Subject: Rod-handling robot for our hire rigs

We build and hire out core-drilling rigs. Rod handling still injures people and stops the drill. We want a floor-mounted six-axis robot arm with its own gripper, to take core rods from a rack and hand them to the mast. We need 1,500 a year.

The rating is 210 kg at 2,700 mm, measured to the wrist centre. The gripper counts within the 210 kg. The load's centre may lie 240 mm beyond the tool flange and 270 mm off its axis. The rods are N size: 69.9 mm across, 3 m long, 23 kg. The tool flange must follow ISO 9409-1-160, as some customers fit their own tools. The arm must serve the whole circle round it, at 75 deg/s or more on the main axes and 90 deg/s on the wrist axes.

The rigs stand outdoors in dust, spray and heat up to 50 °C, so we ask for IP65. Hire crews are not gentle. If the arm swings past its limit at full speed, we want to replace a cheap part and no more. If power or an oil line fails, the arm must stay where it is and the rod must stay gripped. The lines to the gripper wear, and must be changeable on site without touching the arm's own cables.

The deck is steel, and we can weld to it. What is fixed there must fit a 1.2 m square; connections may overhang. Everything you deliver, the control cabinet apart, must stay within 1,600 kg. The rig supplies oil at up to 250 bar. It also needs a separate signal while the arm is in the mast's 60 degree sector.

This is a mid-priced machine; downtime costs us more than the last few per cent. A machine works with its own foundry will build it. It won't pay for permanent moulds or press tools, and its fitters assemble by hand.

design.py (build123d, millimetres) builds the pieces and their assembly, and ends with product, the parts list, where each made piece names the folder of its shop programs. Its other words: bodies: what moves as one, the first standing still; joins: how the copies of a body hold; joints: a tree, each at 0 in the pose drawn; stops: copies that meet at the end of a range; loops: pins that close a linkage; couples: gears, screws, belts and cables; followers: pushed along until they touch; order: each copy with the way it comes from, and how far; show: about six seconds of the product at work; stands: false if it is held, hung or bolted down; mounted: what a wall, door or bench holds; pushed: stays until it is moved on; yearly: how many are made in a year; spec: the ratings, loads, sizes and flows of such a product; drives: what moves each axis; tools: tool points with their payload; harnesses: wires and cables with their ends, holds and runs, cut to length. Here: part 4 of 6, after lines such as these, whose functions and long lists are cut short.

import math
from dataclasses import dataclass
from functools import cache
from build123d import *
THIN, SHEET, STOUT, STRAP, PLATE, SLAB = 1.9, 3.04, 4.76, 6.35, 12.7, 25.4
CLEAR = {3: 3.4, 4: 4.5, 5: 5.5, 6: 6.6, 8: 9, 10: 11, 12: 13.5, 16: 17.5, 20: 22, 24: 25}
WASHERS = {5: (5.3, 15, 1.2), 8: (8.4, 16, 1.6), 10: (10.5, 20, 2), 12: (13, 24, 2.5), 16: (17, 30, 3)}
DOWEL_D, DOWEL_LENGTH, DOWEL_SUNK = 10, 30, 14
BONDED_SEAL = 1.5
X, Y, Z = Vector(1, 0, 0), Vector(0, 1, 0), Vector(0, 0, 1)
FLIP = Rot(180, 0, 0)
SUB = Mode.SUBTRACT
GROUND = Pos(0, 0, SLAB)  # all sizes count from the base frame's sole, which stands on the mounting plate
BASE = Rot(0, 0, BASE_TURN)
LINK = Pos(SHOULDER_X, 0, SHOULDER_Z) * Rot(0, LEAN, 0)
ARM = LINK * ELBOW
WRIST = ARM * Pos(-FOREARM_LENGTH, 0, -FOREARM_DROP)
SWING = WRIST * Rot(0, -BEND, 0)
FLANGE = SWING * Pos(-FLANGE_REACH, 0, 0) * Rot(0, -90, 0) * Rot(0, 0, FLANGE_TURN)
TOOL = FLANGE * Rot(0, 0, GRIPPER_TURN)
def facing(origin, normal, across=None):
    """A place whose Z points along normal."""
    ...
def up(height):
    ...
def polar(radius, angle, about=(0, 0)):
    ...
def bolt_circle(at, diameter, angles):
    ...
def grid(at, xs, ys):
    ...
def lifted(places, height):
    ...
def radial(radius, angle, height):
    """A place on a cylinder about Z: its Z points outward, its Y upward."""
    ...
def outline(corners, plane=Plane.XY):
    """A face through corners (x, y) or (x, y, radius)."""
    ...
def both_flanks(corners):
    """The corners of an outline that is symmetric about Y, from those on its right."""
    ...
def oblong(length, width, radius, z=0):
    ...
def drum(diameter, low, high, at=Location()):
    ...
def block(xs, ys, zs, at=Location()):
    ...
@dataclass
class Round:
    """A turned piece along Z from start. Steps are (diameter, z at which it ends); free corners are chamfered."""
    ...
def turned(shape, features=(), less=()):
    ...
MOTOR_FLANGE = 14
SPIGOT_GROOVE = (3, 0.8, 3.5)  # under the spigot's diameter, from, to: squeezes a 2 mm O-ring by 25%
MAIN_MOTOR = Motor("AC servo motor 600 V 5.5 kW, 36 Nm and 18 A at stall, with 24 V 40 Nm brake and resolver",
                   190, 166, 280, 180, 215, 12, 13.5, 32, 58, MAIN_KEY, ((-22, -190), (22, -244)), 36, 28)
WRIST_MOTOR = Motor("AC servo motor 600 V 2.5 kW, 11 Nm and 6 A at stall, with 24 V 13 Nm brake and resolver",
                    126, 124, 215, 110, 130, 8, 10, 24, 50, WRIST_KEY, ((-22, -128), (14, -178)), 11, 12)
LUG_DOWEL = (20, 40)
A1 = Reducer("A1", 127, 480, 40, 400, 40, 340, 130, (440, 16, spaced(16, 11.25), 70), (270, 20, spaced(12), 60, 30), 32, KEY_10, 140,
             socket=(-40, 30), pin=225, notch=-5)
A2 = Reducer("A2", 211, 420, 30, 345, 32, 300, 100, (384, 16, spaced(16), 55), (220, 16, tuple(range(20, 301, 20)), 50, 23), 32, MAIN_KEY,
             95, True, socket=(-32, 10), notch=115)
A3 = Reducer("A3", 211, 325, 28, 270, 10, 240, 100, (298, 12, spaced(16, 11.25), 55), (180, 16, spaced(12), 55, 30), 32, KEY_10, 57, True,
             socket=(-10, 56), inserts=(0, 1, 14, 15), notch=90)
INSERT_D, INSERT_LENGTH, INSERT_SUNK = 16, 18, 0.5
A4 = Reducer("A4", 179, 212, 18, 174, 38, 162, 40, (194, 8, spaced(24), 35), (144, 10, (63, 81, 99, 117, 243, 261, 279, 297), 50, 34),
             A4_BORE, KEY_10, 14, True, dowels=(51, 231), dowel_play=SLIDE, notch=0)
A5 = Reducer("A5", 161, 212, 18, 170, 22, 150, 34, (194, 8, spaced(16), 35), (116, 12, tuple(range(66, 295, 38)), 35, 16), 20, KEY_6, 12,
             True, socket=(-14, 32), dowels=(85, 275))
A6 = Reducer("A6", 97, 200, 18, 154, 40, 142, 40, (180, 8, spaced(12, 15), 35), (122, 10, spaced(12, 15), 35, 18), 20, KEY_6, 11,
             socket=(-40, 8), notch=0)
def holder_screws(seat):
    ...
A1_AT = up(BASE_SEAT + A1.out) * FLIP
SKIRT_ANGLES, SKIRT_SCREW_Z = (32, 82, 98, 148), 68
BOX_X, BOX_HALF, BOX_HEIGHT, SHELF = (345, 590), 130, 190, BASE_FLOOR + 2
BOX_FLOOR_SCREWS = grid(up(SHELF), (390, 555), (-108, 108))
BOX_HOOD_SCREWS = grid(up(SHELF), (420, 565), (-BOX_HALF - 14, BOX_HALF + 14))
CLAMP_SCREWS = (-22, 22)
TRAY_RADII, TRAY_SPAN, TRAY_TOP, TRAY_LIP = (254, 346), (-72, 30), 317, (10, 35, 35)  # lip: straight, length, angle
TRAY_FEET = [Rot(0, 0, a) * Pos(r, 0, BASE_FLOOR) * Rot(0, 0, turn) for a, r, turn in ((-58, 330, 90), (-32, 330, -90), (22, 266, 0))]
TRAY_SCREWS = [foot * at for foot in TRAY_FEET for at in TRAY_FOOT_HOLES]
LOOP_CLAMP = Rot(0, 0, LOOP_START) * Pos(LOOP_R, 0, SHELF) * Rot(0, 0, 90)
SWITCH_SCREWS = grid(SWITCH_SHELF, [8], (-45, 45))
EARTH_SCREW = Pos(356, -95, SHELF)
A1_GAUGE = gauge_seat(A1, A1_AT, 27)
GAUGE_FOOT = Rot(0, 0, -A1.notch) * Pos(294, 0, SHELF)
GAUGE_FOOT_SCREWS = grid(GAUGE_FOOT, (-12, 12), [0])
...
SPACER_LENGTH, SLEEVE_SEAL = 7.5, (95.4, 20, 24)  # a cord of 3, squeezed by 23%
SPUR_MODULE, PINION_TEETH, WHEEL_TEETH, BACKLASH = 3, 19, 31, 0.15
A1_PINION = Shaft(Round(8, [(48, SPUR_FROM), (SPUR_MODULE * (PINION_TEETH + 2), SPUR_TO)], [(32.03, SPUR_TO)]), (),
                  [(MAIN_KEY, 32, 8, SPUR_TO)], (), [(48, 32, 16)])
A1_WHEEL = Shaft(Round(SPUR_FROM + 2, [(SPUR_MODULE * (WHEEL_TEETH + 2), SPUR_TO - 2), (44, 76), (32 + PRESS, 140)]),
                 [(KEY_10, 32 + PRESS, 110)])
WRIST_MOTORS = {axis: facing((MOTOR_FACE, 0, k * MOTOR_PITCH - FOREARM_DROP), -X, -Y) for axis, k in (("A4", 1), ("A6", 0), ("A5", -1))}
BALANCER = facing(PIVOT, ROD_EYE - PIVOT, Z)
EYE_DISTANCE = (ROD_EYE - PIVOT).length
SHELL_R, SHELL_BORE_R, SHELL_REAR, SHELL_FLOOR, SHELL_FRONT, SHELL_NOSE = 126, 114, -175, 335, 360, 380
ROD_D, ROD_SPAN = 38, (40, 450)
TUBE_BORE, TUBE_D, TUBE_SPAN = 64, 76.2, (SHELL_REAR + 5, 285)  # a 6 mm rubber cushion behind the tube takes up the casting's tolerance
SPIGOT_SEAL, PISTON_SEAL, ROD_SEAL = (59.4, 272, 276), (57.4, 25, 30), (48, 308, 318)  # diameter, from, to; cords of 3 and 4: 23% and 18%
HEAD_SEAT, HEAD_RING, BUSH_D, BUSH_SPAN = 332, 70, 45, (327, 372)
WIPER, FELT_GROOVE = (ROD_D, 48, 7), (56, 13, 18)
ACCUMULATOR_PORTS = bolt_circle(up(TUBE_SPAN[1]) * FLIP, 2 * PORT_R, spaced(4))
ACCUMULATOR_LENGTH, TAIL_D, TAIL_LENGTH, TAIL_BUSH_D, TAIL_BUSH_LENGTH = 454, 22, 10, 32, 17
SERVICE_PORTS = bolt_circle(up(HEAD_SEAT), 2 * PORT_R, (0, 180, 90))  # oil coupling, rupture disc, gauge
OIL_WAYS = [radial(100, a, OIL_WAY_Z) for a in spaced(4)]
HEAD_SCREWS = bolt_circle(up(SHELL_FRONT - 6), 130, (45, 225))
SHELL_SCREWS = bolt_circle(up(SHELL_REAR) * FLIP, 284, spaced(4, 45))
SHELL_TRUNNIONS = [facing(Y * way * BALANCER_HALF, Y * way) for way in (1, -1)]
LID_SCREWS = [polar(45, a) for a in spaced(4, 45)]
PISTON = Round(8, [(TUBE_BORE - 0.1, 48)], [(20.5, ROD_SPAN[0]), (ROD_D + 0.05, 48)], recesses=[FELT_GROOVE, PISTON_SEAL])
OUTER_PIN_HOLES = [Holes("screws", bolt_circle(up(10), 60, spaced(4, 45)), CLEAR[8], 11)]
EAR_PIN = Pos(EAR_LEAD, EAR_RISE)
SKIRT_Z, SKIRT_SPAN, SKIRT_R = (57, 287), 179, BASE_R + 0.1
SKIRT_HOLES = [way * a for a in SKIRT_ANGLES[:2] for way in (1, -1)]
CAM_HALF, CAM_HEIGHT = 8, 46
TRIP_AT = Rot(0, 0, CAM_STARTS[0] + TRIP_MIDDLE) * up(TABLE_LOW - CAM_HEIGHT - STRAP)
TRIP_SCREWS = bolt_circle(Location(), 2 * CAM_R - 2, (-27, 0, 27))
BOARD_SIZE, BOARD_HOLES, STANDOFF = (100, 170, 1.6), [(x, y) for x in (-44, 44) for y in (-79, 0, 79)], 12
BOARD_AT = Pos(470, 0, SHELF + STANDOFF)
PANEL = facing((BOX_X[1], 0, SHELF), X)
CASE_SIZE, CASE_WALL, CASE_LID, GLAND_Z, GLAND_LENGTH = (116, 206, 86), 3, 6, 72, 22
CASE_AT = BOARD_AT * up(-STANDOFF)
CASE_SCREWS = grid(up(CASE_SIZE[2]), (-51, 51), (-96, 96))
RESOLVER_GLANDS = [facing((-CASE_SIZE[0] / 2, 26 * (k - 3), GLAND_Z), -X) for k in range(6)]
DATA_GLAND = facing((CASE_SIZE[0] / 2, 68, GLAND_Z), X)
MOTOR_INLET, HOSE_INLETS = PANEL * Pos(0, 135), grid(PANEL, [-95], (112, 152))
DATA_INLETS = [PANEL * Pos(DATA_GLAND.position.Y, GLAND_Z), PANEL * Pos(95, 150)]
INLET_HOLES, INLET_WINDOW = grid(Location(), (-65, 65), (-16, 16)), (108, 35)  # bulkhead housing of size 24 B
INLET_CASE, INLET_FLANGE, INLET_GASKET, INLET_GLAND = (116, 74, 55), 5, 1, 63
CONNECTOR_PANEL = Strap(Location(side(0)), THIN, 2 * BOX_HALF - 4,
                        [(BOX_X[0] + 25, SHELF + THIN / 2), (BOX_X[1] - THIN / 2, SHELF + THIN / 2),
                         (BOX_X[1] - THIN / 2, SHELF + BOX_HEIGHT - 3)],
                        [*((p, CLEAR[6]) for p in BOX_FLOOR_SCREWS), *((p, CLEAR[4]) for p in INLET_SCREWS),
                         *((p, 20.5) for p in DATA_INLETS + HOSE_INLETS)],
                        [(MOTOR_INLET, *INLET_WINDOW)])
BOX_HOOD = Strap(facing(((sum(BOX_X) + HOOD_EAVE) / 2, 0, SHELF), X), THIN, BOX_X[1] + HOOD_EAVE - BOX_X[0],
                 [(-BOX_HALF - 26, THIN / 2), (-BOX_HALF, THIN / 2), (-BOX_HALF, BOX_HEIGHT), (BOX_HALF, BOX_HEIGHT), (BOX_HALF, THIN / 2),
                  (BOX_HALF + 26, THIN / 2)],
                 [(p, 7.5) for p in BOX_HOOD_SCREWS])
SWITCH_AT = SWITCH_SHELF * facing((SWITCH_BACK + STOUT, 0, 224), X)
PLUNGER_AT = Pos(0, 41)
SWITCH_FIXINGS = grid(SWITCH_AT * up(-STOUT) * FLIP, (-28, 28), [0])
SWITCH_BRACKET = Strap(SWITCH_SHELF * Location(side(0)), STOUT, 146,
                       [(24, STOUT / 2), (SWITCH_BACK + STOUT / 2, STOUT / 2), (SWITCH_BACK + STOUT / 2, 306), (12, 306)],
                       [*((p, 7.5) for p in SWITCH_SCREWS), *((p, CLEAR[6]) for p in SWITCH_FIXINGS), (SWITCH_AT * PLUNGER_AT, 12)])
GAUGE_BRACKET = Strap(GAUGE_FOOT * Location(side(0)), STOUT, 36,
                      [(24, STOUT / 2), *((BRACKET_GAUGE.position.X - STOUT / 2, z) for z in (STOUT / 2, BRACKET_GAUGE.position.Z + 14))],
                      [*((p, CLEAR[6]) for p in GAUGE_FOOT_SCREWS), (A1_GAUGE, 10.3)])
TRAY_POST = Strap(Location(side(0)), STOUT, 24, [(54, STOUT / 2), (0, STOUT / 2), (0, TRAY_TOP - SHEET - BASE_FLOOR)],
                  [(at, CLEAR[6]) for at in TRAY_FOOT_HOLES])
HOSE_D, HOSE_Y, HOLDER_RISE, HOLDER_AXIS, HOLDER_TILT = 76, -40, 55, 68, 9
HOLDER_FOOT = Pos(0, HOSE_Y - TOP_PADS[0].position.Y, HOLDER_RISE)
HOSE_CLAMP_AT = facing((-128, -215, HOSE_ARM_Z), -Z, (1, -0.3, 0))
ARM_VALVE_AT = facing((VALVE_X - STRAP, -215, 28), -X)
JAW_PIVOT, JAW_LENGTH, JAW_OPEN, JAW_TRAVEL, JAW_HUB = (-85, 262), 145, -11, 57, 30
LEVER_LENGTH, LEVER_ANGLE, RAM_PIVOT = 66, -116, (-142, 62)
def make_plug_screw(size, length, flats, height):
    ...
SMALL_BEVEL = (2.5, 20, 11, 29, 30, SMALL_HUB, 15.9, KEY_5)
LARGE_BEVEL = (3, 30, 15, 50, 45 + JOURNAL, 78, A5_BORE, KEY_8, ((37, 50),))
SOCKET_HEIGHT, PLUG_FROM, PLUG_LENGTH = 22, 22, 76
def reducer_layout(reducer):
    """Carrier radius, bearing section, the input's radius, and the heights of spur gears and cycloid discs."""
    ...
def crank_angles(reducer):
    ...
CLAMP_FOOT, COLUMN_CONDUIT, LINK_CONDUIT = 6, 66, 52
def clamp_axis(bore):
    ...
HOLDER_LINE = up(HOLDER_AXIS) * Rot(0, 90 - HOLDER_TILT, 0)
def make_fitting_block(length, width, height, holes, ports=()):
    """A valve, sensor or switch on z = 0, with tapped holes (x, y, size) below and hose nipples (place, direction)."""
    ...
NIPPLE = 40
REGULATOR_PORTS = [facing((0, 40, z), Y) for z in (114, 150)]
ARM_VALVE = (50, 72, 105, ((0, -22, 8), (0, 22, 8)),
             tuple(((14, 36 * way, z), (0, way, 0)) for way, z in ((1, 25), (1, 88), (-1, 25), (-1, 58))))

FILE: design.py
@cache
def make_regulator(knob):
    shape = Round(175, [(46, 215), (34, 225)]) if knob else Round(0, [(26, 100), (38, 175)], [(8, 16), (0, 175)])
    with BuildPart() as regulator:
        revolve(shape.section(), Axis.Z)
        if not knob:
            add([drum(17, -30, 0, at) for at in REGULATOR_PORTS])
    return regulator.part


STACK_JOINT, STACK_GRIP = 72, 29
STACK_SCREWS = grid(up(STACK_JOINT), [-10], (-24, 24))


@cache
def make_arm_valve(reducing):
    """The check valves' block, or the reducing valve of the opening line, which is stacked on its end."""
    adjuster = facing((-ARM_VALVE[0] / 2, 0, 88), -X)
    with BuildPart() as valve:
        add(make_fitting_block(*ARM_VALVE))
        add([adjuster * make_plug_screw(8, 2, 19, 10), drum(8, 0, 28, adjuster)])
        add([drum(*hole, at) for at in STACK_SCREWS for hole in ((6, -14, 0), (CLEAR[6], 0, STACK_GRIP), (11, STACK_GRIP, 40))], mode=SUB)
        split(bisect_by=Plane.XY.offset(STACK_JOINT), keep=Keep.TOP if reducing else Keep.BOTTOM)
    return valve.part


@cache
def make_motor_inlet():
    with BuildPart() as inlet:
        add([block((-70, 70), (-21.5, 21.5), (0, 8)), block((-60, 60), (-21.5, 21.5), (8, 29)), block((-52, 52), (-17, 17), (-8, 0))])
        add(block((-54, 54), (-17, 17), (14, 30)), mode=SUB)
        add([drum(4, 0, 8, at) for at in INLET_HOLES], mode=SUB)
    return inlet.part


@cache
def make_inlet_gasket():
    """It is 1.25 thick, and is squeezed to 1."""
    with BuildPart() as gasket:
        extrude(oblong(140, 43, 2), 1.25 * INLET_GASKET)
        extrude(oblong(*INLET_WINDOW, 2), 2, mode=SUB)
        add([drum(CLEAR[4], 0, 2, at) for at in INLET_HOLES], mode=SUB)
    return gasket.part


@cache
def make_inlet_case():
    length, width, depth = INLET_CASE
    with BuildPart() as case:
        extrude(oblong(144, width, 7), INLET_FLANGE)
        extrude(oblong(length, width, 7), depth)
        extrude(oblong(length - 2 * CASE_WALL, width - 2 * CASE_WALL, 4, INLET_FLANGE), depth - 2 * INLET_FLANGE, mode=SUB)
        extrude(oblong(*INLET_WINDOW, 2), INLET_FLANGE, mode=SUB)
        add([drum(INLET_GLAND, depth - INLET_FLANGE, depth), *(drum(CLEAR[4], 0, INLET_FLANGE, at) for at in INLET_HOLES)], mode=SUB)
    return case.part


@cache
def make_inlet_gland():
    """The seven holes of its rubber insert are drawn as one"""
    with BuildPart() as gland:
        add(make_plug_screw(INLET_GLAND, 6, 68, 30))
        Hole(19)
    return gland.part


@cache
def make_panel_seal():
    """It straddles the panel's sides and top, and the hood squeezes it."""
    half, top = BOX_HALF - THIN / 2 + 0.3, BOX_HEIGHT - THIN / 2 + 0.5
    with BuildPart() as seal:
        extrude(outline(both_flanks([(half, 6), (half, top, 3)]), Plane.XY.offset(-THIN - 2)), THIN + 4)
        add([block((2 - BOX_HALF, BOX_HALF - 2), (0, BOX_HEIGHT - 3), (-THIN, 0)),
             block((9 - BOX_HALF, BOX_HALF - 9), (0, BOX_HEIGHT - 10), (-5, 5))], mode=SUB)
    return seal.part


@cache
def make_data_inlet():
    return turned(Round(-12, [(20, 0), (30, 4), (23, 22)], [(0, 10), (18, 22)]))


@cache
def make_hose_inlet():
    return turned(Round(-24, [(14, -12), (20, 0), (30, 8), (22, 40)], [(6, 40)]))


@cache
def make_jaw_roller():
    return turned(Round(-12, [(12, 0), (20, 2), (42, 20), (16, 23)]))


RAM_TUBE, RAM_ROD = (22, 128), 14
RAM_PORTS = [facing((-40, 0, z), -X) for z in (36, 114)]


def clevis(low, high):
    with BuildPart() as fork:
        add(block((-11, 11), (-15, 15), (low, high)))
        add([block((-12, 12), (-7, 7), (-26, 16)), drum(10.06, -16, 16, FAR_SIDE)], mode=SUB)
    return fork.part


@cache
def make_ram_barrel():
    with BuildPart() as barrel:
        revolve(Round(RAM_TUBE[0], [(38, RAM_TUBE[1])], [(0, 30), (25, 118), (RAM_ROD + 0.06, RAM_TUBE[1])]).section(), Axis.Z)
        add(block((-13, 13), (13, 44), (26, 124)))  # the check valve
        add([clevis(-11, RAM_TUBE[0]), *(drum(13, -24, 0, at) for at in RAM_PORTS)])
        add([drum(4, -30, 0, at) for at in RAM_PORTS], mode=SUB)
    return barrel.part


@cache
def make_ram_rod():
    with BuildPart() as rod:
        revolve(Round(30 - RAM_LENGTH, [(24.94, 56 - RAM_LENGTH), (RAM_ROD, -34)]).section(), Axis.Z)
        add(clevis(-34, 11))
    return rod.part


JAW_AT = Pos(JAW_PIVOT[0], 0, JAW_PIVOT[1])
LEVER_END = (JAW_AT * Rot(0, LEVER_ANGLE, 0) * up(LEVER_LENGTH)).position
RAM_START = Vector(RAM_PIVOT[0], 0, RAM_PIVOT[1])
RAM_AT, RAM_LENGTH = facing(RAM_START, LEVER_END - RAM_START), (LEVER_END - RAM_START).length


HOLDERS = [pad * HOLDER_FOOT for pad in TOP_PADS]
HOSE_START = HOSE_CLAMP_AT * up(clamp_axis(HOSE_D))
HOSE_LOOP = [(25, -250, -303), (125, -256, -352), (222, -250, -392), (318, -240, -364), (396, -218, -200), (378, -195, -47),
             (327, -172, 73), (244, -128, 178), (132, -72, 256)]
CORRUGATION, SPRING_SHARE, SPRING_TURNS, SPRING_WIRE, SPRING_GAP = 10, (0.194, 0.805), 42, 5, 5
# The spring gives 0.21 N/mm. Fitted to 1115 it presses with 100 N, four times the weight of the bight, and with 190 N when 430 is paid out
SPRING_FREE, HOSE_STOP = 1600, -53
CONDUIT_SPAN, CONDUIT_Z = (-33, -214), TABLE_TOP + clamp_axis(COLUMN_CONDUIT)


@cache
def hose_line():
    """The hose's middle line on the forearm: from its clamp round the wrist motors and through both holders to its stop ring."""
    first, last = [(HOSE_START * Pos(x, 0)).position for x in (-45, 25)], [(at * HOLDER_LINE * up(z)).position
                                                                           for at, z in zip(HOLDERS, (30, HOSE_STOP))]
    loop = Edge.make_spline([first[1], *map(Vector, HOSE_LOOP), last[0]], [(b - a).normalized() for a, b in (first, last)], scale=False)
    return Wire([Edge.make_line(*first), loop, Edge.make_line(*last)])


def along(line, share):
    return facing(line @ share, line % share, Y)


def corrugated(diameter, places):
    rings = lambda radius, chosen: [Wire.make_circle(radius(k), Plane(at)) for k, at in enumerate(chosen)]
    outside, inside = rings(lambda k: diameter / 2 - 0.1 - 2.5 * (k % 2), places), rings(lambda k: diameter / 2 - 5, places[::4])
    walls = [Face.make_surface_from_curves(a.edge(), b.edge()) for wall in (outside, inside) for a, b in zip(wall, wall[1:])]
    return Solid(Shell(walls + [Face(outside[k], [inside[k]]) for k in (0, -1)]))


@cache
def make_tool_hose():
    count = 4 * round(hose_line().length / CORRUGATION / 2)
    return corrugated(HOSE_D, [along(hose_line(), k / count) for k in range(count + 1)])


@cache
def make_column_conduit():
    first, last = CONDUIT_SPAN
    count = 4 * round(CONDUIT_R * math.radians(first - last) / CORRUGATION / 2)
    return corrugated(COLUMN_CONDUIT,
                      [Rot(0, 0, first + (last - first) * k / count) * facing((CONDUIT_R, 0, CONDUIT_Z), -Y) for k in range(count + 1)])


@cache
def make_hose_spring():
    """Its first turn grips the hose at the collar; the others stand off, so that the hose slides out through the holders against it."""
    (first, last), count = SPRING_SHARE, 8 * SPRING_TURNS
    radii = [(HOSE_D + SPRING_WIRE) / 2 + SPRING_GAP * min(max(k / 8 - 1, 0), 1) for k in range(count + 1)]
    points = [(along(hose_line(), first + (last - first) * k / count) * Pos(*polar(r, 45 * k))).position for k, r in enumerate(radii)]
    with BuildPart() as spring:
        with BuildLine() as coil:
            Spline(points)
        with BuildSketch(Plane(coil.line @ 0, z_dir=coil.line % 0)):
            Circle(SPRING_WIRE / 2)
        sweep(path=Wire([coil.line.edge().trim(k / SPRING_TURNS, (k + 1) / SPRING_TURNS) for k in range(SPRING_TURNS)]), is_frenet=True)
    return spring.part


COLLAR_SCREW, COLLAR_THREAD = facing((47, 14, -55), Y), facing((-47, 0, -55), -Y)


@cache
def make_spring_collar():
    """One of two like halves."""
    with BuildPart() as half:
        revolve(Round(-85, [(92, -65), (112, -45), (96, -25), (112, 0)], [(HOSE_D + 6, -52), (HOSE_D, -38), (HOSE_D + 8, 0)]).section(),
                Axis.Z, 180)
        add([block((-60, 60), (0, 0.5), (-90, 0)), drum(CLEAR[6], -14, 0, COLLAR_SCREW), drum(11, 0, 40, COLLAR_SCREW),
             drum(6, -14, 0, COLLAR_THREAD)], mode=SUB)
    return half.part


@cache
def make_hose_stop():
    """It closes round the ends of the loop's hose and the bight's, and the spring draws its cone into the front holder"""
    r = HOSE_D / 2
    with BuildPart() as coupling:
        revolve(outline([(r, -39), (r + 2.5, -39), (r + 5, -48), (r + 18, -62), (r + 18, -70, 3), (r + 4, -74), (r, -68)], Plane.XZ), Axis.Z)
    return coupling.part


@cache
def make_buffer():
    return turned(Round(-BUFFER_SUNK, [(BUFFER_SPIGOT - 0.06, 0), (50, 40)], [(17, BUFFER_GRIP), (26, 40)]))


@cache
def make_rod_end():
    """Its ball floats on the crank pin, 5 clear of each cast cheek."""
    shoulder = ROD_SPAN[1] - EYE_DISTANCE
    with BuildPart() as end:
        add([drum(92, -14, 14, FAR_SIDE), drum(54, -25, 25, FAR_SIDE), drum(27, shoulder, -30), drum(38, shoulder, shoulder + 14),
             drum(24, shoulder - 40, shoulder)])
        add(drum(40.03, -30, 30, FAR_SIDE), mode=SUB)
    return end.part


# ================================================================ where each copy sits, and the order of assembly
# All screws are of class 10.9 or better and go in with thread locker; plugs and casting flanges take liquid sealant.
PLACES, BODIES, JOINS = {}, {"base": []}, []


def point(at):
    return [round(v, 3) for v in at.position]


def world(at):
    return point(GROUND * at)


def normal(at):
    return [round(v, 6) for v in at.z_axis.direction]


def place(piece, body, *places):
    """Notes copies of a piece on a body, and gives their names."""
    known = PLACES.setdefault(piece, [])
    names = [f"{piece}-{len(known) + k + 1}" for k in range(len(places))]
    known += [GROUND * at for at in places]
    BODIES.setdefault(body, []).extend(names)
    return names


def join(copies, other, how="press"):
    JOINS.extend([copy, other, how] for copy in copies)
    return copies


def put(copies, at=Location(), travel=80, then=()):
    """A step in which copies come in down the Z of a place; then: the further moves of their way out."""
    if then:
        return {"put": copies, "path": [[round(v, 3) for v in move] for move in (at.z_axis.direction * travel, *then)]}
    return {"put": copies, "from": normal(at), "travel": travel}


def group(name, steps, at=Location(), travel=200):
    return [{"group": name, "steps": steps}, put([f"@{name}"], at, travel)]


def screws(size, length, body, places, frame=Location(), sunk=0):
    return put(place(f"Screw M{size}x{length}", body, *(frame * p for p in places)), frame * places[0], length + 2 + sunk)


def washered(size, length, body, places, sunk=0):
    return [put(place(f"Washer M{size}", body, *places), places[0], 20 + sunk),
            screws(size, length, body, lifted(places, WASHERS[size][2]), sunk=sunk)]


def circlip(groove, body, frame):
    return put(place(f"Circlip {groove.bore}", body, frame * groove.at), frame * groove.at, 50)


def o_ring(name, body, at):
    return put(place(name, body, at), at, 30)


def clamp(name, body, at, length=16):
    return [put(place(name, body, at), at, 20), screws(6, length, body, grid(at * up(CLAMP_FOOT), CLAMP_SCREWS, [0]))]


def bearing(number, at, inner, outer):
    """Both rings, each given as (body, the copy that it is pressed onto or bonded into); an outer ring without such a copy floats."""
    rings = [*join(place(f"Bearing {number} inner", inner[0], at), inner[1]), *place(f"Bearing {number} outer", outer[0], at)]
    if outer[1]:
        join(rings[1:], outer[1], "glue")
    return rings


def pressed(name, at, seat, way):
    """A piece that is pressed into or onto its seat, which is (body, copy)."""
    return put(join(place(name, seat[0], at), seat[1]), way)


def keys(shaft, body, at, which=slice(None)):
    return [put(place(f"Key {key.width}", body, seat), seat, 12) for key, seat in shaft.key_places(at)[which]]


def set_screws(shaft, body, at, which=slice(None)):
    places = shaft.set_screw_places(at)[which]
    return put(place("Set screw", body, *places), places[0], 16)


def reducer(unit, at, bodies, carrier_at=None, input_at=None):
    """A reducer's parts, on the bodies of its case, its carrier and its input. Discs and cranks ride on the carrier"""
    name, turning = f"{unit.axis} reducer", carrier_at or at
    r, race, _, _, low, high = reducer_layout(unit)
    return [*place(f"{name} case", bodies[0], at), *place(f"{name} bearing", bodies[0], at * up(low - race), at * up(high)),
            *place(f"{name} carrier", bodies[1], turning), *place(f"{name} disc", bodies[1], turning, turning * up((high - low) / 2)),
            *place(f"{name} crank", bodies[1], *bolt_circle(turning, 1.12 * r, crank_angles(unit))),
            *place(f"{name} input", bodies[2], input_at or at)]


def case_screws(unit, at, body, but=()):
    return screws(unit.case_bolts[1], unit.case_bolts[3], body, unit.case_ring(at, unit.thick, but))


def dowels(body, places, into, head_first=False):
    """A round dowel, and a diamond one that is relieved along the line between the two"""
    first, second = places
    seat = facing(second.position, second.z_axis.direction, first.position - second.position)
    seat *= up(DOWEL_LENGTH - DOWEL_SUNK) * FLIP if head_first else up(-DOWEL_SUNK)
    return put(join(place("Dowel", body, first * up(-DOWEL_SUNK)) + place("Diamond dowel", body, seat), into), first, 60)


def buffers(body, places):
    return [put(place("Buffer", body, *places), places[0]), screws(16, 60, body, lifted(places, BUFFER_GRIP))]


def plugs(body, frame, places, name="Screw plug"):
    return [put(place(name, body, frame * at), frame * at, 20) for at in places]


def held_gauge(body, seat):
    return [put(place("Gauge holder", body, seat * up(-STRAP)), seat, 20), screws(6, 16, body, lifted(holder_screws(seat), STRAP)),
            put(place("Gauge cartridge", body, seat), seat, 20)]


def carrier_screws(unit, at, body, sunk=0):
    bolts = unit.carrier_bolts[1], unit.carrier_bolts[3], body, unit.carrier_ring(at)
    return washered(*bolts, sunk) if unit.washers else [screws(*bolts)]


# Each motor: its size, the name of its parts, its place, the body that carries it, and how far its sockets are swivelled
MOTORS = {"A1": (MAIN_MOTOR, "Main motor", A1_MOTOR_AT, "column", 0), "A2": (MAIN_MOTOR, "Main motor", A2_MOTOR_AT, "column", 60),
          "A3": (MAIN_MOTOR, "Main motor", ARM * A3_MOTOR_AT, "forearm", 90),
          **{axis: (WRIST_MOTOR, "Wrist motor", ARM * WRIST_MOTORS[axis], "forearm", 0) for axis in ("A4", "A5", "A6")}}
SOCKETS, MOTOR_COPIES = {}, {}
for axis, (unit, name, at, body, swivel) in MOTORS.items():
    SOCKETS[axis] = [at * facing((unit.body / 2, y, z), X, (0, *polar(1, swivel)[::-1])) for y, z in unit.sockets]
    MOTOR_COPIES[axis] = [*place(f"{name} case", body, at), *place(f"{name} rotor", f"{axis} rotor", at),
                          *(copy for part in ("stator", "brake", "resolver") for copy in place(f"{name} {part}", body, at)),
                          *place(f"{name} bearing", body, at * up(-14), at * up(-0.58 * unit.length - 14)),
                          *place(f"{name} socket", body, *SOCKETS[axis])]
PLUGS = {axis: [at * facing((PLUG_FROM, 0, SOCKET_HEIGHT), X) for at in pair] for axis, pair in SOCKETS.items()}
PLUG_COPIES = {axis: place("Motor plug", MOTORS[axis][3], *pair) for axis, pair in PLUGS.items()}


def motor(axis, on_its_shaft=(), travel=120):
    unit, name, at, body, _ = MOTORS[axis]
    heads = unit.screws(at * FLIP * up(MOTOR_FLANGE))
    if unit is MAIN_MOTOR:
        seal, fixing = o_ring(f"{name} O-ring", body, at * up(sum(SPIGOT_GROOVE[1:]) / 2)), [screws(unit.screw, 35, body, heads)]
    else:
        seal, fixing = put(place("Motor gasket", body, at), at), washered(unit.screw, 30, body, heads)
    return [*group(f"{axis} drive", [put(MOTOR_COPIES[axis]), seal, *on_its_shaft], at * FLIP, travel), *fixing,
            *(put([copy], plug, 16, (at.x_axis.direction * 30, (at.position - plug.position).dot(at.y_axis.direction) * at.y_axis.direction,
                                     at.z_axis.direction * -300))
              for copy, plug in zip(PLUG_COPIES[axis], PLUGS[axis]))]


def half_tooth(teeth):
    return Rot(0, 0, 180 / teeth)


PINION_AT = A1_MOTOR_AT
WHEEL_PHASE = 90 + 180 / WHEEL_TEETH - (90 % (360 / PINION_TEETH)) * PINION_TEETH / WHEEL_TEETH
WHEEL_AT = Pos(0, A1_MOTOR_OFFSET) * A1_MOTOR_AT * Rot(0, 0, WHEEL_PHASE)
SHAFTS = ARM * SHAFT_LINE
NECK_AT = ARM * NECK
LONG_BEVELS = WRIST * facing((CROSS_X, 0, 0), X)
A6_PINION_AT = LONG_BEVELS * Rot(0, 0, 180)
A5_CROSS_AT = WRIST * FAR_CROSS * half_tooth(LARGE_BEVEL[1])
A6_LAY_AT = WRIST * NEAR_CROSS * half_tooth(SMALL_BEVEL[1])
A6_CROSS_AT = SWING * NEAR_SIDE * half_tooth(SMALL_BEVEL[1])
A6_INPUT_AT = SWING * HEAD_AXIS
A6_CARRIER_AT = FLANGE * up(-30 - A6.out)
NEAR, FAR = WRIST * NEAR_SIDE, WRIST * FAR_SIDE


def small_gear(shaft, name, body, at):
    """The key and the mitre gear on the end of one of A6's short shafts."""
    return [*keys(shaft, body, at), put(join(place("Small mitre gear", body, at), f"{name}-1"), at * FLIP)]


def spacers(body, at, end, count):
    return [put(place("Bearing spacer", body, at * up(end - SPACER_LENGTH * (k + 1))), at * FLIP) for k in range(count)]


STOP_PIVOT = BASE * STOP_AT * up(STOP_PLAY)
A1_GAUGE_WAY = [(BASE * A1_GAUGE).z_axis.direction * 40, Z * -40, (BASE * A1_GAUGE).z_axis.direction * 200]
INLET_BACK = BASE * MOTOR_INLET * up(-THIN) * FLIP
INLET_CASE_AT = INLET_BACK * up(INLET_GASKET)
TURRET_STEPS = [
    put(place("Base frame", "base", BASE)), *plugs("base", BASE, CRASH_BUFFERS, "Crash buffer"),
    *group("trailing stop", [
        put(place("Stop lever", "stop lever", STOP_PIVOT * Rot(0, 0, -STOP_TILT))),
        *(put(join(place("Lever pad", "stop lever", at), "Stop lever-1", "glue"), at) for at in (STOP_PIVOT * FLIP, STOP_PIVOT * up(STOP_THICK)))],
           STOP_PIVOT * facing((0, 0, 0), Y), 170),
    put(join(place("Stop pin", "base", BASE * STOP_AT * up(STOP_CHEEK - STOP_PIN[1])), "Base frame-1"), STOP_PIVOT, 100),
    put(place("Gauge bracket", "base", BASE * GAUGE_BRACKET.at)),
    screws(6, 16, "base", lifted(GAUGE_FOOT_SCREWS, STOUT), BASE),
    *group("connector box", [
        put(place("Connector panel", "base", BASE * CONNECTOR_PANEL.at)),
        put(join(place("Panel seal", "base", BASE * PANEL), "Connector panel-1", "glue"), travel=190),
        *(put(place(name, "base", *(BASE * at for at in places)), BASE * PANEL)
          for name, places in (("Data inlet", DATA_INLETS), ("Hose inlet", HOSE_INLETS))),
        put(place("Inlet nut", "base", *(BASE * at * up(-THIN) * FLIP for at in DATA_INLETS + HOSE_INLETS)), BASE * PANEL * FLIP, 30)]),
    *group("board case", [
        put(place("Board case", "base", BASE * CASE_AT)), *plugs("base", BASE * CASE_AT, [*RESOLVER_GLANDS, DATA_GLAND], "Cable gland"),
        put(place("Resolver board", "base", BASE * BOARD_AT), travel=90),
        screws(3, 6, "base", [Pos(x, y, BOARD_SIZE[2]) for x, y in BOARD_HOLES], BASE * BOARD_AT)], BASE * facing((0, 0, 0), (-1, 0, 4))),
    screws(6, 16, "base", lifted(BOX_FLOOR_SCREWS, THIN + CASE_WALL), BASE), *clamp("Harness clamp", "base", BASE * LOOP_CLAMP),
    *(put(place("Inlet gasket", "base", at), at, 20) for at in (BASE * MOTOR_INLET, INLET_BACK)),
    put(place("Motor inlet", "base", BASE * MOTOR_INLET * up(INLET_GASKET)), BASE * PANEL),
    put(place("Inlet case", "base", INLET_CASE_AT), INLET_BACK, 40),
    screws(4, 16, "base", lifted(INLET_HOLES, INLET_FLANGE), INLET_CASE_AT), *plugs("base", INLET_CASE_AT, [up(INLET_CASE[2])], "Inlet gland"),
    *group("loop tray", [put(place("Loop tray", "base", BASE * up(TRAY_TOP - SHEET))),
                         put(join(place("Tray post", "base", *(BASE * at * TRAY_POST.at for at in TRAY_FEET)), "Loop tray-1", "weld"), FLIP)]),
    *(screws(6, 16, "base", [at], BASE, 60) for at in lifted(TRAY_SCREWS, STOUT)),
    put(place("Earth screw", "base", BASE * EARTH_SCREW * up(1)), travel=14),
    *group("turntable", [
        put(reducer(A1, A1_AT, ("column", "base", "A1 input"), BASE * A1_AT, A1_AT * Rot(0, 0, WHEEL_PHASE))),
        *group("centre gear", [put(join(place("A1 wheel", "A1 input", WHEEL_AT), "A1 reducer input-1")),
                               *keys(A1_WHEEL, "A1 input", WHEEL_AT)]),
        put(place("Column", "column", Location()), travel=300), case_screws(A1, A1_AT, "column", LUG_BOLTS),
        *group("lug", [put(place("Stop lug", "column", LUG_AT)),
                       put(join(place("Lug dowel", "column", LUG_PIN * up(-LUG_DOWEL[1] / 2)), "Stop lug-1"))], FLIP),
        screws(16, 80, "column", LUG_SCREWS), *clamp("Harness clamp", "column", DECK_CLAMP),
        *(put(place("Cam band", "column", Rot(0, 0, start) * up(TABLE_LOW - CAM_HEIGHT / 2)), FLIP) for start in CAM_STARTS),
        screws(6, 55, "column", lifted(CAM_HOLES, CAM_HEIGHT)),
        *(step for at in TABLE_CLAMPS for step in clamp("Conduit clamp", "column", at))]),
    *carrier_screws(A1, BASE * A1_AT, "base"),
    put(place("Gauge nut", "base", BASE * A1_GAUGE * up(-STOUT) * FLIP), BASE * GAUGE_FOOT * facing((0, 0, 0), -Y), 50, A1_GAUGE_WAY),
    put(place("Gauge cartridge", "base", BASE * A1_GAUGE), BASE * A1_GAUGE, 30, A1_GAUGE_WAY)]
BASE_STEPS = [
    put(place("Mounting plate", "base", BASE * up(-SLAB))), *group("base and column", TURRET_STEPS),
    put(place("Dipstick", "column", COLUMN_PLUGS[0])), put(place("Hex plug", "column", COLUMN_PLUGS[1]), travel=30),
    *plugs("column", Location(), [A1_DRAIN], "Drain valve"),
    *motor("A1", [put(place("A1 pinion", "A1 rotor", PINION_AT), PINION_AT), set_screws(A1_PINION, "A1 rotor", PINION_AT)], 600)]

LINK_STEPS = [
    put(place("Screw plug", "column", *(at * up(-16) * FLIP for at in BARREL_HOLES)), A2_AT * FLIP, 20),
    put(reducer(A2, A2_AT, ("column", "link", "A2 rotor"), LINK * LINK_A2), A2_AT), case_screws(A2, A2_AT, "column"),
    *buffers("column", A2_BUFFERS),
    put(place("Link arm", "link", LINK), A2_AT, 150), *carrier_screws(A2, LINK * LINK_A2, "link"), *motor("A2", travel=400),
    put(join(place("Shoulder cap", "link", LINK * SHOULDER_CAP_AT * up(-SHOULDER_CAP[1])), "Link arm-1"), A2_AT),
    put(join(place("Link plug", "link", LINK * LINK_HOLE * up(-12)), "Link arm-1"), LINK * LINK_HOLE), *held_gauge("link", LINK * A2_GAUGE),
    put(place("Gauge cartridge", "link", LINK * A3_GAUGE), LINK * A3_GAUGE, 20, [Y * -300])]

FOREARM_STEPS = [
    *group("forearm", [
        put(place("Forearm", "forearm", ARM)), put(place("Screw plug", "forearm", *(ARM * at for at in FLANK_HOLES)), ARM * A3_AT, 40),
        put(join(place("Shaft seal", "forearm", ARM * A3_AT * up(-A3.spigot - 14)), "Forearm-1"), ARM * A3_AT),
        put(place("Thread insert", "forearm", *(ARM * at for at in lifted(A3_INSERTS, -INSERT_SUNK - INSERT_LENGTH))), ARM * A3_AT, 30),
        put(reducer(A3, ARM * A3_AT, ("forearm", "link", "A3 rotor"), LINK * LINK_A3), ARM * A3_AT),
        case_screws(A3, ARM * A3_AT, "forearm", A3.inserts), screws(12, 45, "forearm", lifted(A3_INSERTS, A3.thick), ARM),
        *buffers("forearm", [ARM * at for at in A3_BUFFERS]),
        put(place("Hex plug", "forearm", ARM * ARM_PLUG), ARM * ARM_PLUG, 30),
        *group("roll shaft", [
            put(place("A4 shaft", "A4 shaft", SHAFTS)), *keys(A4_SHAFT, "A4 shaft", SHAFTS, slice(1)),
            put(place("A4 bell", "A4 shaft", SHAFTS), SHAFTS),
            set_screws(A4_BELL, "A4 shaft", SHAFTS),
            put(bearing("6913", SHAFTS * up(BRIDGE[1] - 13), ("A4 shaft", "A4 bell-1"), ("forearm", "Forearm-1")), SHAFTS * FLIP, 900)],
               SHAFTS, 950),
        *washered(5, 10, "forearm", [ARM * at for at in BRIDGE_SCREWS]),
        *group("bend shaft", [
            put(place("A5 shaft", "A5 shaft", SHAFTS)), *keys(A5_SHAFT, "A5 shaft", SHAFTS, slice(1)),
            put(place("A5 bell", "A5 shaft", SHAFTS), SHAFTS),
            set_screws(A5_BELL, "A5 shaft", SHAFTS),
            put(bearing("6810", SHAFTS * up(76), ("A5 shaft", "A5 bell-1"), ("A4 shaft", "A4 bell-1")), SHAFTS * FLIP, 1000)], SHAFTS,
               1050)], ARM * A3_AT * FLIP),
    *carrier_screws(A3, LINK * LINK_A3, "link"),
    # Each belt is hung on its bell; its motor goes in at the slack end of its slide, and is then drawn outward
    *({"put": place("Motor belt", "forearm", SHAFTS * up(start + 1) * Rot(0, 0, turn)), "in_place": "threaded"}
      for start, turn in ((A4_BELT, 90), (A5_BELT, -90))),
    dowels("forearm", [SHAFTS * Pos(x, y, ARM_REAR) for x, y in PLATE_DOWELS], "Forearm-1"),
    put(place("Motor plate", "forearm", SHAFTS * up(ARM_REAR)), SHAFTS),
    screws(8, 25, "forearm", [Pos(x, y, ARM_REAR + 9) for x, y in PLATE_SCREWS], SHAFTS),
    *motor("A3", [put(place("Elbow shaft", "A3 rotor", MOTORS["A3"][2]), MOTORS["A3"][2]),
                  set_screws(ELBOW_SHAFT, "A3 rotor", MOTORS["A3"][2]),
                  *keys(ELBOW_SHAFT, "A3 rotor", MOTORS["A3"][2])], 300),
    *(step for axis, pulley in (("A4", A4_MOTOR_PULLEY), ("A5", A5_MOTOR_PULLEY)) for step in motor(axis, [
        put(place(f"{axis} motor pulley", f"{axis} rotor", MOTORS[axis][2]), MOTORS[axis][2]),
        set_screws(pulley, f"{axis} rotor", MOTORS[axis][2])])),
    *motor("A6", [put(place("A6 coupling", "A6 rotor", A6_LINE := SHAFTS * Rot(0, 0, 180)), SHAFTS * FLIP),
                  *group("flange shaft", [put(place("A6 shaft", "A6 rotor", A6_LINE)),
                                          # The steady halves the span, which lifts the whirling speed from some 3000 to 9000 rpm
                                          put(join(place("Shaft steady", "A6 rotor", A6_LINE * up(-425)), "A6 shaft-1"), SHAFTS, 550),
                                          *keys(A6_SHAFT, "A6 rotor", A6_LINE, slice(1))], SHAFTS * FLIP, 60),
                  set_screws(A6_COUPLING, "A6 rotor", A6_LINE)], 1100),
    *keys(A4_SHAFT, "A4 shaft", SHAFTS, slice(1, 2)), *keys(A5_SHAFT, "A5 shaft", SHAFTS, slice(1, 2)),
    *keys(A6_SHAFT, "A6 rotor", A6_LINE, slice(1, 2))]

FORK, SWING_HEAD, HOLLOW_GEAR = ("fork", "Wrist fork-1"), ("head", "Swing head-1"), ("A5 shaft", "Hollow mitre gear-1")
WRIST_STEPS = [
    put(place("Wrist housing", "forearm", NECK_AT), NECK_AT, 400), *washered(10, 45, "forearm", [NECK_AT * at for at in NECK_SCREWS]),
    put(reducer(A4, WRIST * A4_AT, ("forearm", "fork", "A4 shaft")), NECK_AT, 250), case_screws(A4, WRIST * A4_AT, "forearm"),
    *group("fork", [
        put(place("Wrist fork", "fork", WRIST)),
        dowels("fork", [WRIST * at for at in lifted(ROOT_DOWELS, DOWEL_SUNK - ROOT_DOWEL_SUNK)], "Wrist fork-1"),
        *(step for k, at in enumerate(WRIST * idler for idler in IDLERS) for step in (
            {"group": f"idler {k + 1}", "steps": [put(place(name, "fork", at), at) for name in ("Idler slide", "Belt tensioner")]},
            put([f"@idler {k + 1}"], at, 9, (WRIST.x_axis.direction * -IDLER_X, at.z_axis.direction * 80)),
            put(join(place("Guide pin", "fork", *(at * guide * up(-15) for guide in SLIDE_GUIDES)), "Wrist fork-1"), at * SLIDE_SOLE),
            *(put(place(name, "fork", at * SLIDE_SOLE * up(z)), at * SLIDE_SOLE, 50) for name, z in (("Tension screw", 30), ("Screw plug", 40))))),
        *plugs("fork", WRIST, BELT_PLUGS[:2] + FORK_BATH_PLUGS),
        *group("lay shaft", [
            put(place("A6 lay shaft", "A6 lay", A6_LAY_AT), A6_LAY_AT),
            put(bearing("6206", A6_LAY_AT * up(81), ("A6 lay", "A6 lay shaft-1"), FORK), FAR), *spacers("A6 lay", A6_LAY_AT, 81, 1),
            put(bearing("6206", A6_LAY_AT * up(65 - SPACER_LENGTH), ("A6 lay", "A6 lay shaft-1"), FORK), FAR),
            pressed("Lay shaft seal", A6_LAY_AT * up(50), FORK, FAR), *small_gear(A6_LAY_SHAFT, "A6 lay shaft", "A6 lay", A6_LAY_AT)], FAR, 320),
        {"group": "bend gear", "steps": [put(join(place("Large mitre gear", "A5 cross", A5_CROSS_AT), "A5 cross shaft-1")),
                                         pressed("Gear cap", A5_CROSS_AT * up(50) * FLIP, ("A5 cross", "Large mitre gear-1"), NEAR)]},
        {"put": ["@bend gear"], "path": [[0, -47, 0], [180 * v for v in normal(SHAFTS)]]},
        pressed("Gear hub seal", A5_CROSS_AT * up(68), FORK, FAR),
        *group("bend cross shaft", [
            put(place("A5 cross shaft", "A5 cross", A5_CROSS_AT)),
            put(bearing("3208", A5_CROSS_AT * up(78), ("A5 cross", "A5 cross shaft-1"), FORK), NEAR),
            *keys(A5_CROSS_SHAFT, "A5 cross", A5_CROSS_AT)], FAR, 130), circlip(CROSS_CLIP, "fork", WRIST),
        *group("pinions", [
            put(place("Hollow mitre gear", "A5 shaft", LONG_BEVELS)),
            *group("pinion shaft", [
                put(place("A6 pinion shaft", "A6 rotor", A6_PINION_AT)), *keys(A6_PINION_SHAFT, "A6 rotor", A6_PINION_AT),
                put(bearing("6805", LONG_BEVELS * up(PINION_SHAFT_END - 7), ("A6 rotor", "A6 pinion shaft-1"), HOLLOW_GEAR), SHAFTS)],
                   SHAFTS * FLIP),
            pressed("Pinion shaft seal", LONG_BEVELS * up(50), HOLLOW_GEAR, SHAFTS * FLIP),
            pressed("Needle bearing", LONG_BEVELS * up(SMALL_HUB - 12), HOLLOW_GEAR, SHAFTS * FLIP),
            pressed("Small mitre gear", A6_PINION_AT, ("A6 rotor", "A6 pinion shaft-1"), SHAFTS * FLIP),
            put(bearing("6309", LONG_BEVELS * up(53), HOLLOW_GEAR, FORK), SHAFTS)], SHAFTS, 130),
        *group("seal carrier", [put(place("Thrust sleeve", "fork", LONG_BEVELS * up(78))),
                                pressed("Gear hub seal", LONG_BEVELS * up(83), ("fork", "Thrust sleeve-1"), SHAFTS * FLIP),
                                o_ring("Sleeve O-ring", "fork", LONG_BEVELS * up(78 + sum(SLEEVE_SEAL[1:]) / 2))], SHAFTS)], NECK_AT),
    *carrier_screws(A4, WRIST * A4_AT, "fork", ROOT_SINK), *held_gauge("fork", WRIST * A4_GAUGE),
    *plugs("fork", WRIST, A5_PADS, "Stop pad"), *(screws(6, 12, "fork", grid(at * up(PAD_BACKING), *PAD_SCREWS), WRIST) for at in A5_PADS),
    *group("head", [
        put(place("Swing head", "head", SWING)), *plugs("head", SWING, HEAD_BATH_PLUGS),
        *group("flange input", [
            put(place("A6 input shaft", "A6 input", A6_INPUT_AT)),
            *(put(bearing("6206", A6_INPUT_AT * up(z), ("A6 input", "A6 input shaft-1"), SWING_HEAD), A6_INPUT_AT * FLIP)
              for z in (72, 56)),
            *keys(A6_INPUT_SHAFT, "A6 input", A6_INPUT_AT),
            put(join(place("Small mitre gear", "A6 input", A6_INPUT_AT), "A6 input shaft-1"), A6_INPUT_AT * FLIP)], A6_INPUT_AT),
        circlip(HEAD_CLIP, "head", SWING),
        put(reducer(A6, SWING * A6_AT, ("head", "tool", "A6 input"), A6_CARRIER_AT), TOOL), case_screws(A6, SWING * A6_AT, "head"),
        put(reducer(A5, SWING * A5_AT, ("head", "fork", "A5 input"), WRIST * A5_AT, WRIST * A5_AT), FAR),
        case_screws(A5, SWING * A5_AT, "head")], NECK_AT, 300),
    dowels("fork", A5.dowel_ring(WRIST * A5_AT), "Wrist fork-1", head_first=True), *carrier_screws(A5, WRIST * A5_AT, "fork"),
    *group("trunnion", [
        put(place("Trunnion", "fork", NEAR)), put(bearing("6914", NEAR * up(68), ("fork", "Trunnion-1"), ("head", None)), FAR),
        put(place("A6 cross shaft", "A6 cross", A6_CROSS_AT), NEAR),
        put(bearing("6006", A6_CROSS_AT * up(82), ("A6 cross", "A6 cross shaft-1"), ("fork", "Trunnion-1")), FAR),
        *spacers("A6 cross", A6_CROSS_AT, 82, 2), put(bearing("6006", A6_CROSS_AT * up(54), ("A6 cross", "A6 cross shaft-1"), SWING_HEAD), FAR),
        # The bearing's outer ring pushes the seal home by this shim
        put(place("Seal shim", "head", A6_CROSS_AT * up(53)), FAR), pressed("Cross shaft seal", A6_CROSS_AT * up(46), SWING_HEAD, FAR),
        *small_gear(A6_CROSS_SHAFT, "A6 cross shaft", "A6 cross", A6_CROSS_AT)], NEAR),
    screws(8, 20, "fork", lifted(TRUNNION_SCREWS, TRUNNION_FLANGE), NEAR), *plugs("fork", NEAR, [A5_GAUGE], "Gauge cartridge"),
    *group("bend input", [put(place("A5 input shaft", "A5 input", FAR)),
                          put(bearing("6006", FAR * up(99), ("A5 input", "A5 input shaft-1"), FORK), NEAR),
                          *keys(A5_INPUT_SHAFT, "A5 input", FAR)], FAR),
    *(put(place("Washer M5", "fork", at), FAR, 3, [(at.position - (FAR * up(112)).position) * 0.1, FAR.z_axis.direction * 60])
      for at in (WRIST * screw for screw in CHEEK_SCREWS)),
    screws(5, 10, "fork", lifted(CHEEK_SCREWS, WASHERS[5][2]), WRIST),
    *({"put": place("Wrist belt", "fork", NEAR * up(z)), "in_place": "threaded"} for z in (NEAR_BELT + 1, 1 - FAR_BELT - WRIST_FACE)),
    *(step for body, at in (("A5 cross", A5_CROSS_AT * A5_CROSS_SHAFT.end), ("A6 cross", A6_CROSS_AT * A6_CROSS_SHAFT.end))
      for step in (put(place("Belt flange", body, at), at, 30), screws(6, 12, body, [at * up(THIN)]))),
    put(join(place("Sealing cap", "fork", WRIST * FAR_CROSS * up(145)), "Wrist fork-1"), FAR),
    o_ring("Gear cover O-ring", "fork", FAR * up(GEAR_COVER.start + SEAL_ROOM / 2)),
    put(place("Gear cover", "fork", FAR), FAR), screws(5, 14, "fork", lifted(GEAR_COVER_SCREWS, 6), FAR),
    put(place("Cover post", "fork", *(NEAR * TRUNNION_TOP * p for p in COVER_POSTS)), NEAR),
    put(place("Cover bridge", "fork", NEAR * TRUNNION_TOP * up(POST_LENGTH)), NEAR),
    screws(6, 40, "fork", lifted(COVER_POSTS, POST_LENGTH + STRAP), NEAR * TRUNNION_TOP),
    o_ring("Belt cover O-ring", "fork", NEAR * up(BELT_COVER.start + SEAL_ROOM / 2)), put(place("Belt cover", "fork", NEAR), NEAR),
    put(place("Sealing washer M6", "fork", *(NEAR * p for p in lifted(COVER_SCREWS, 150))), NEAR, 20),
    screws(6, 20, "fork", lifted(COVER_SCREWS, 151), NEAR),
    put(place("Breather", "fork", WRIST * BREATHER_AT), NEAR, 30),
    put(place("Tool flange", "tool", FLANGE), FLANGE), *carrier_screws(A6, A6_CARRIER_AT, "tool"),
    *(put(join(place("Access cap", "forearm", at), casting), at, 30)
      for at, casting in ((ARM * ARM_CAP_AT, "Forearm-1"), (NECK_AT * NECK_CAP_AT, "Wrist housing-1")))]

SHELL_END = BALANCER * up(SHELL_REAR) * FLIP
EYE_AT, PISTON_BACK = BALANCER * up(EYE_DISTANCE), BALANCER * up(PISTON.start) * FLIP
BALANCER_STEPS = [
    *group("counterbalance", [
        put(place("Balancer shell", "balancer", BALANCER)),
        put(join(place("Rod bush", "balancer", BALANCER * up(BUSH_SPAN[0])), "Balancer shell-1"), BALANCER),
        *(put(join(place("Trunnion bush", "balancer", BALANCER * at * up(-20)), "Balancer shell-1"), BALANCER * at)
          for at in SHELL_TRUNNIONS),
        *group("cartridge", [
            put(place("Cylinder head", "balancer", BALANCER)),
            o_ring("Head O-ring", "balancer", BALANCER * up(sum(SPIGOT_SEAL[1:]) / 2) * FLIP),
            put(join(place("Rod seal", "balancer", BALANCER * up(ROD_SEAL[1])), "Cylinder head-1"), SHELL_END),
            *(put(join(place("Expander plug", "balancer", BALANCER * at * up(-10)), "Cylinder head-1"), BALANCER * at, 20) for at in OIL_WAYS),
            put(place("Sealing washer M10", "balancer", *(BALANCER * at for at in SERVICE_PORTS)), BALANCER, 20),
            *(put(place(name, "balancer", BALANCER * at * up(BONDED_SEAL)), BALANCER, 20)
              for name, at in zip(("Fill valve", "Burst plug"), SERVICE_PORTS)),
            *group("piston and rod", [
                put(place("Balancer rod", "balancer rod", BALANCER)), put(place("Piston", "balancer rod", BALANCER), SHELL_END),
                o_ring("Piston seal", "balancer rod", BALANCER * up(sum(PISTON_SEAL[1:]) / 2) * FLIP),
                o_ring("Piston wiper", "balancer rod", BALANCER * up(FELT_GROOVE[2]) * FLIP),
                put(place("Sealing washer M20", "balancer rod", PISTON_BACK), SHELL_END),
                screws(20, 60, "balancer rod", [PISTON_BACK * up(BONDED_SEAL)])], SHELL_END),
            put(place("Balancer tube", "balancer", BALANCER), SHELL_END, 320),
            *(put(place(name, "balancer", *(BALANCER * at * up(z) for at in ACCUMULATOR_PORTS)), SHELL_END)
              for name, z in (("Sealing washer M20", 0), ("Accumulator", BONDED_SEAL), ("Tail bush", BONDED_SEAL + ACCUMULATOR_LENGTH)))],
               SHELL_END, 650),
        screws(8, 35, "balancer", HEAD_SCREWS, BALANCER),
        pressed("Rod wiper", BALANCER * up(SHELL_NOSE) * FLIP, ("balancer", "Balancer shell-1"), BALANCER),
        put(place("Pressure gauge", "balancer", BALANCER * SERVICE_PORTS[2] * up(BONDED_SEAL)), BALANCER),
        put(place("Tube cushion", "balancer", BALANCER * up(TUBE_SPAN[0])), SHELL_END),
        put(place("Rod end", "balancer rod", EYE_AT), BALANCER),
        put(place("End plate", "balancer", SHELL_END), SHELL_END), screws(10, 30, "balancer", lifted(SHELL_SCREWS, PLATE), BALANCER),
        put(place("Breather", "balancer", SHELL_END * up(PLATE)), SHELL_END, 30),
        put(place("End lid", "balancer", SHELL_END * up(PLATE)), SHELL_END),
        screws(8, 12, "balancer", [Pos(*p, PLATE + SHEET) for p in LID_SCREWS], SHELL_END)], SHELL_END),
    put(join(place("Trunnion pin", "column", NEAR_TRUNNION_AT * up(-40)), "Column-1"), EAR_AT * FLIP, 95, (Z * -90, X * 200)),
    put(join(place("Ear dowel", "column", *grid(EAR_AT * up(-35), EAR_DOWELS, [0])), "Column-1"), EAR_AT),
    put(place("Balancer ear", "column", EAR_AT), EAR_AT), screws(16, 50, "column", grid(EAR_AT * up(SLAB), EAR_SCREWS, [0])),
    put(place("Outer pin", "column", EAR_AT * EAR_PIN * up(SLAB)), EAR_AT),
    screws(8, 25, "column", OUTER_PIN_HOLES[0].places, EAR_AT * EAR_PIN * up(SLAB)),
    put(place("Crank pin", "link", LINK * CRANK_AT), EAR_AT, 140), screws(8, 25, "link", lifted(CRANK_SCREWS, 10), LINK)]

BOX_STEPS = [put(place("Board case lid", "base", BASE * CASE_AT), travel=3, then=[BASE.y_axis.direction * 320]),
             *(put(place("Screw M4x16", "base", BASE * CASE_AT * at), travel=18, then=[BASE.y_axis.direction * 2 * at.position.Y])
               for at in lifted(CASE_SCREWS, CASE_LID)),
             put(place("Box hood", "base", BASE * BOX_HOOD.at), BASE * PANEL, 320),
             *(screws(6, 12, "base", [at], BASE) for at in lifted(BOX_HOOD_SCREWS, THIN))]
COVER_STEPS = [
    *(step for name, at in (("Rear base cover", BASE), ("Front base cover", BASE * Rot(0, 0, 180))) for step in (
        put(place(name, "base", at), at * facing((0, 0, 0), X), 420),
        *(screws(6, 12, "base", [at * radial(SKIRT_R + THIN, a, SKIRT_SCREW_Z)]) for a in SKIRT_HOLES))),
    put(place("Trip cam", "column", TRIP_AT), FLIP, 30), screws(6, 16, "column", [at * FLIP for at in TRIP_SCREWS], TRIP_AT),
    *group("range switch", [put(place("Switch bracket", "base", BASE * SWITCH_BRACKET.at)),
                            put([*place("Range switch", "base", BASE * SWITCH_AT),
                                 *place("Range plunger", "plunger", BASE * SWITCH_AT * PLUNGER_AT)], BASE * SWITCH_AT),
                            screws(6, 16, "base", SWITCH_FIXINGS, BASE)], BASE * SWITCH_AT),
    screws(6, 16, "base", lifted(SWITCH_SCREWS, STOUT), BASE),
    put(place("Rear cover", "column", REAR_FACE), REAR_FACE), screws(6, 12, "column", [Pos(*p, THIN) for p in REAR_SCREWS], REAR_FACE),
    put(place("Brow strip", "column", BROW_AT), travel=30), *(screws(6, 12, "column", [at * up(THIN)], BROW_AT) for at in BROW_HOLES),
    put(place("Elbow cap", "link", LINK * LINK_CAP_AT), A2_AT), screws(6, 12, "link", lifted(LINK_CAP_SCREWS, THIN), LINK)]

COLLAR_SHARE = SPRING_SHARE[0] - 52 / hose_line().length
COLLARS = [ARM * along(hose_line(), COLLAR_SHARE) * up(45) * Rot(0, 0, a) for a in (0, 180)]
BAND_AT = Rot(0, 0, CONDUIT_SPAN[0] - 2) * facing((CONDUIT_R, -6, CONDUIT_Z), Y, Z - X)
VALVE_PORTS = [ARM * ARM_VALVE_AT * facing(*port) * up(NIPPLE) for port in ARM_VALVE[4]]
HOSE_STOP_AT = ARM * HOLDERS[1] * HOLDER_LINE
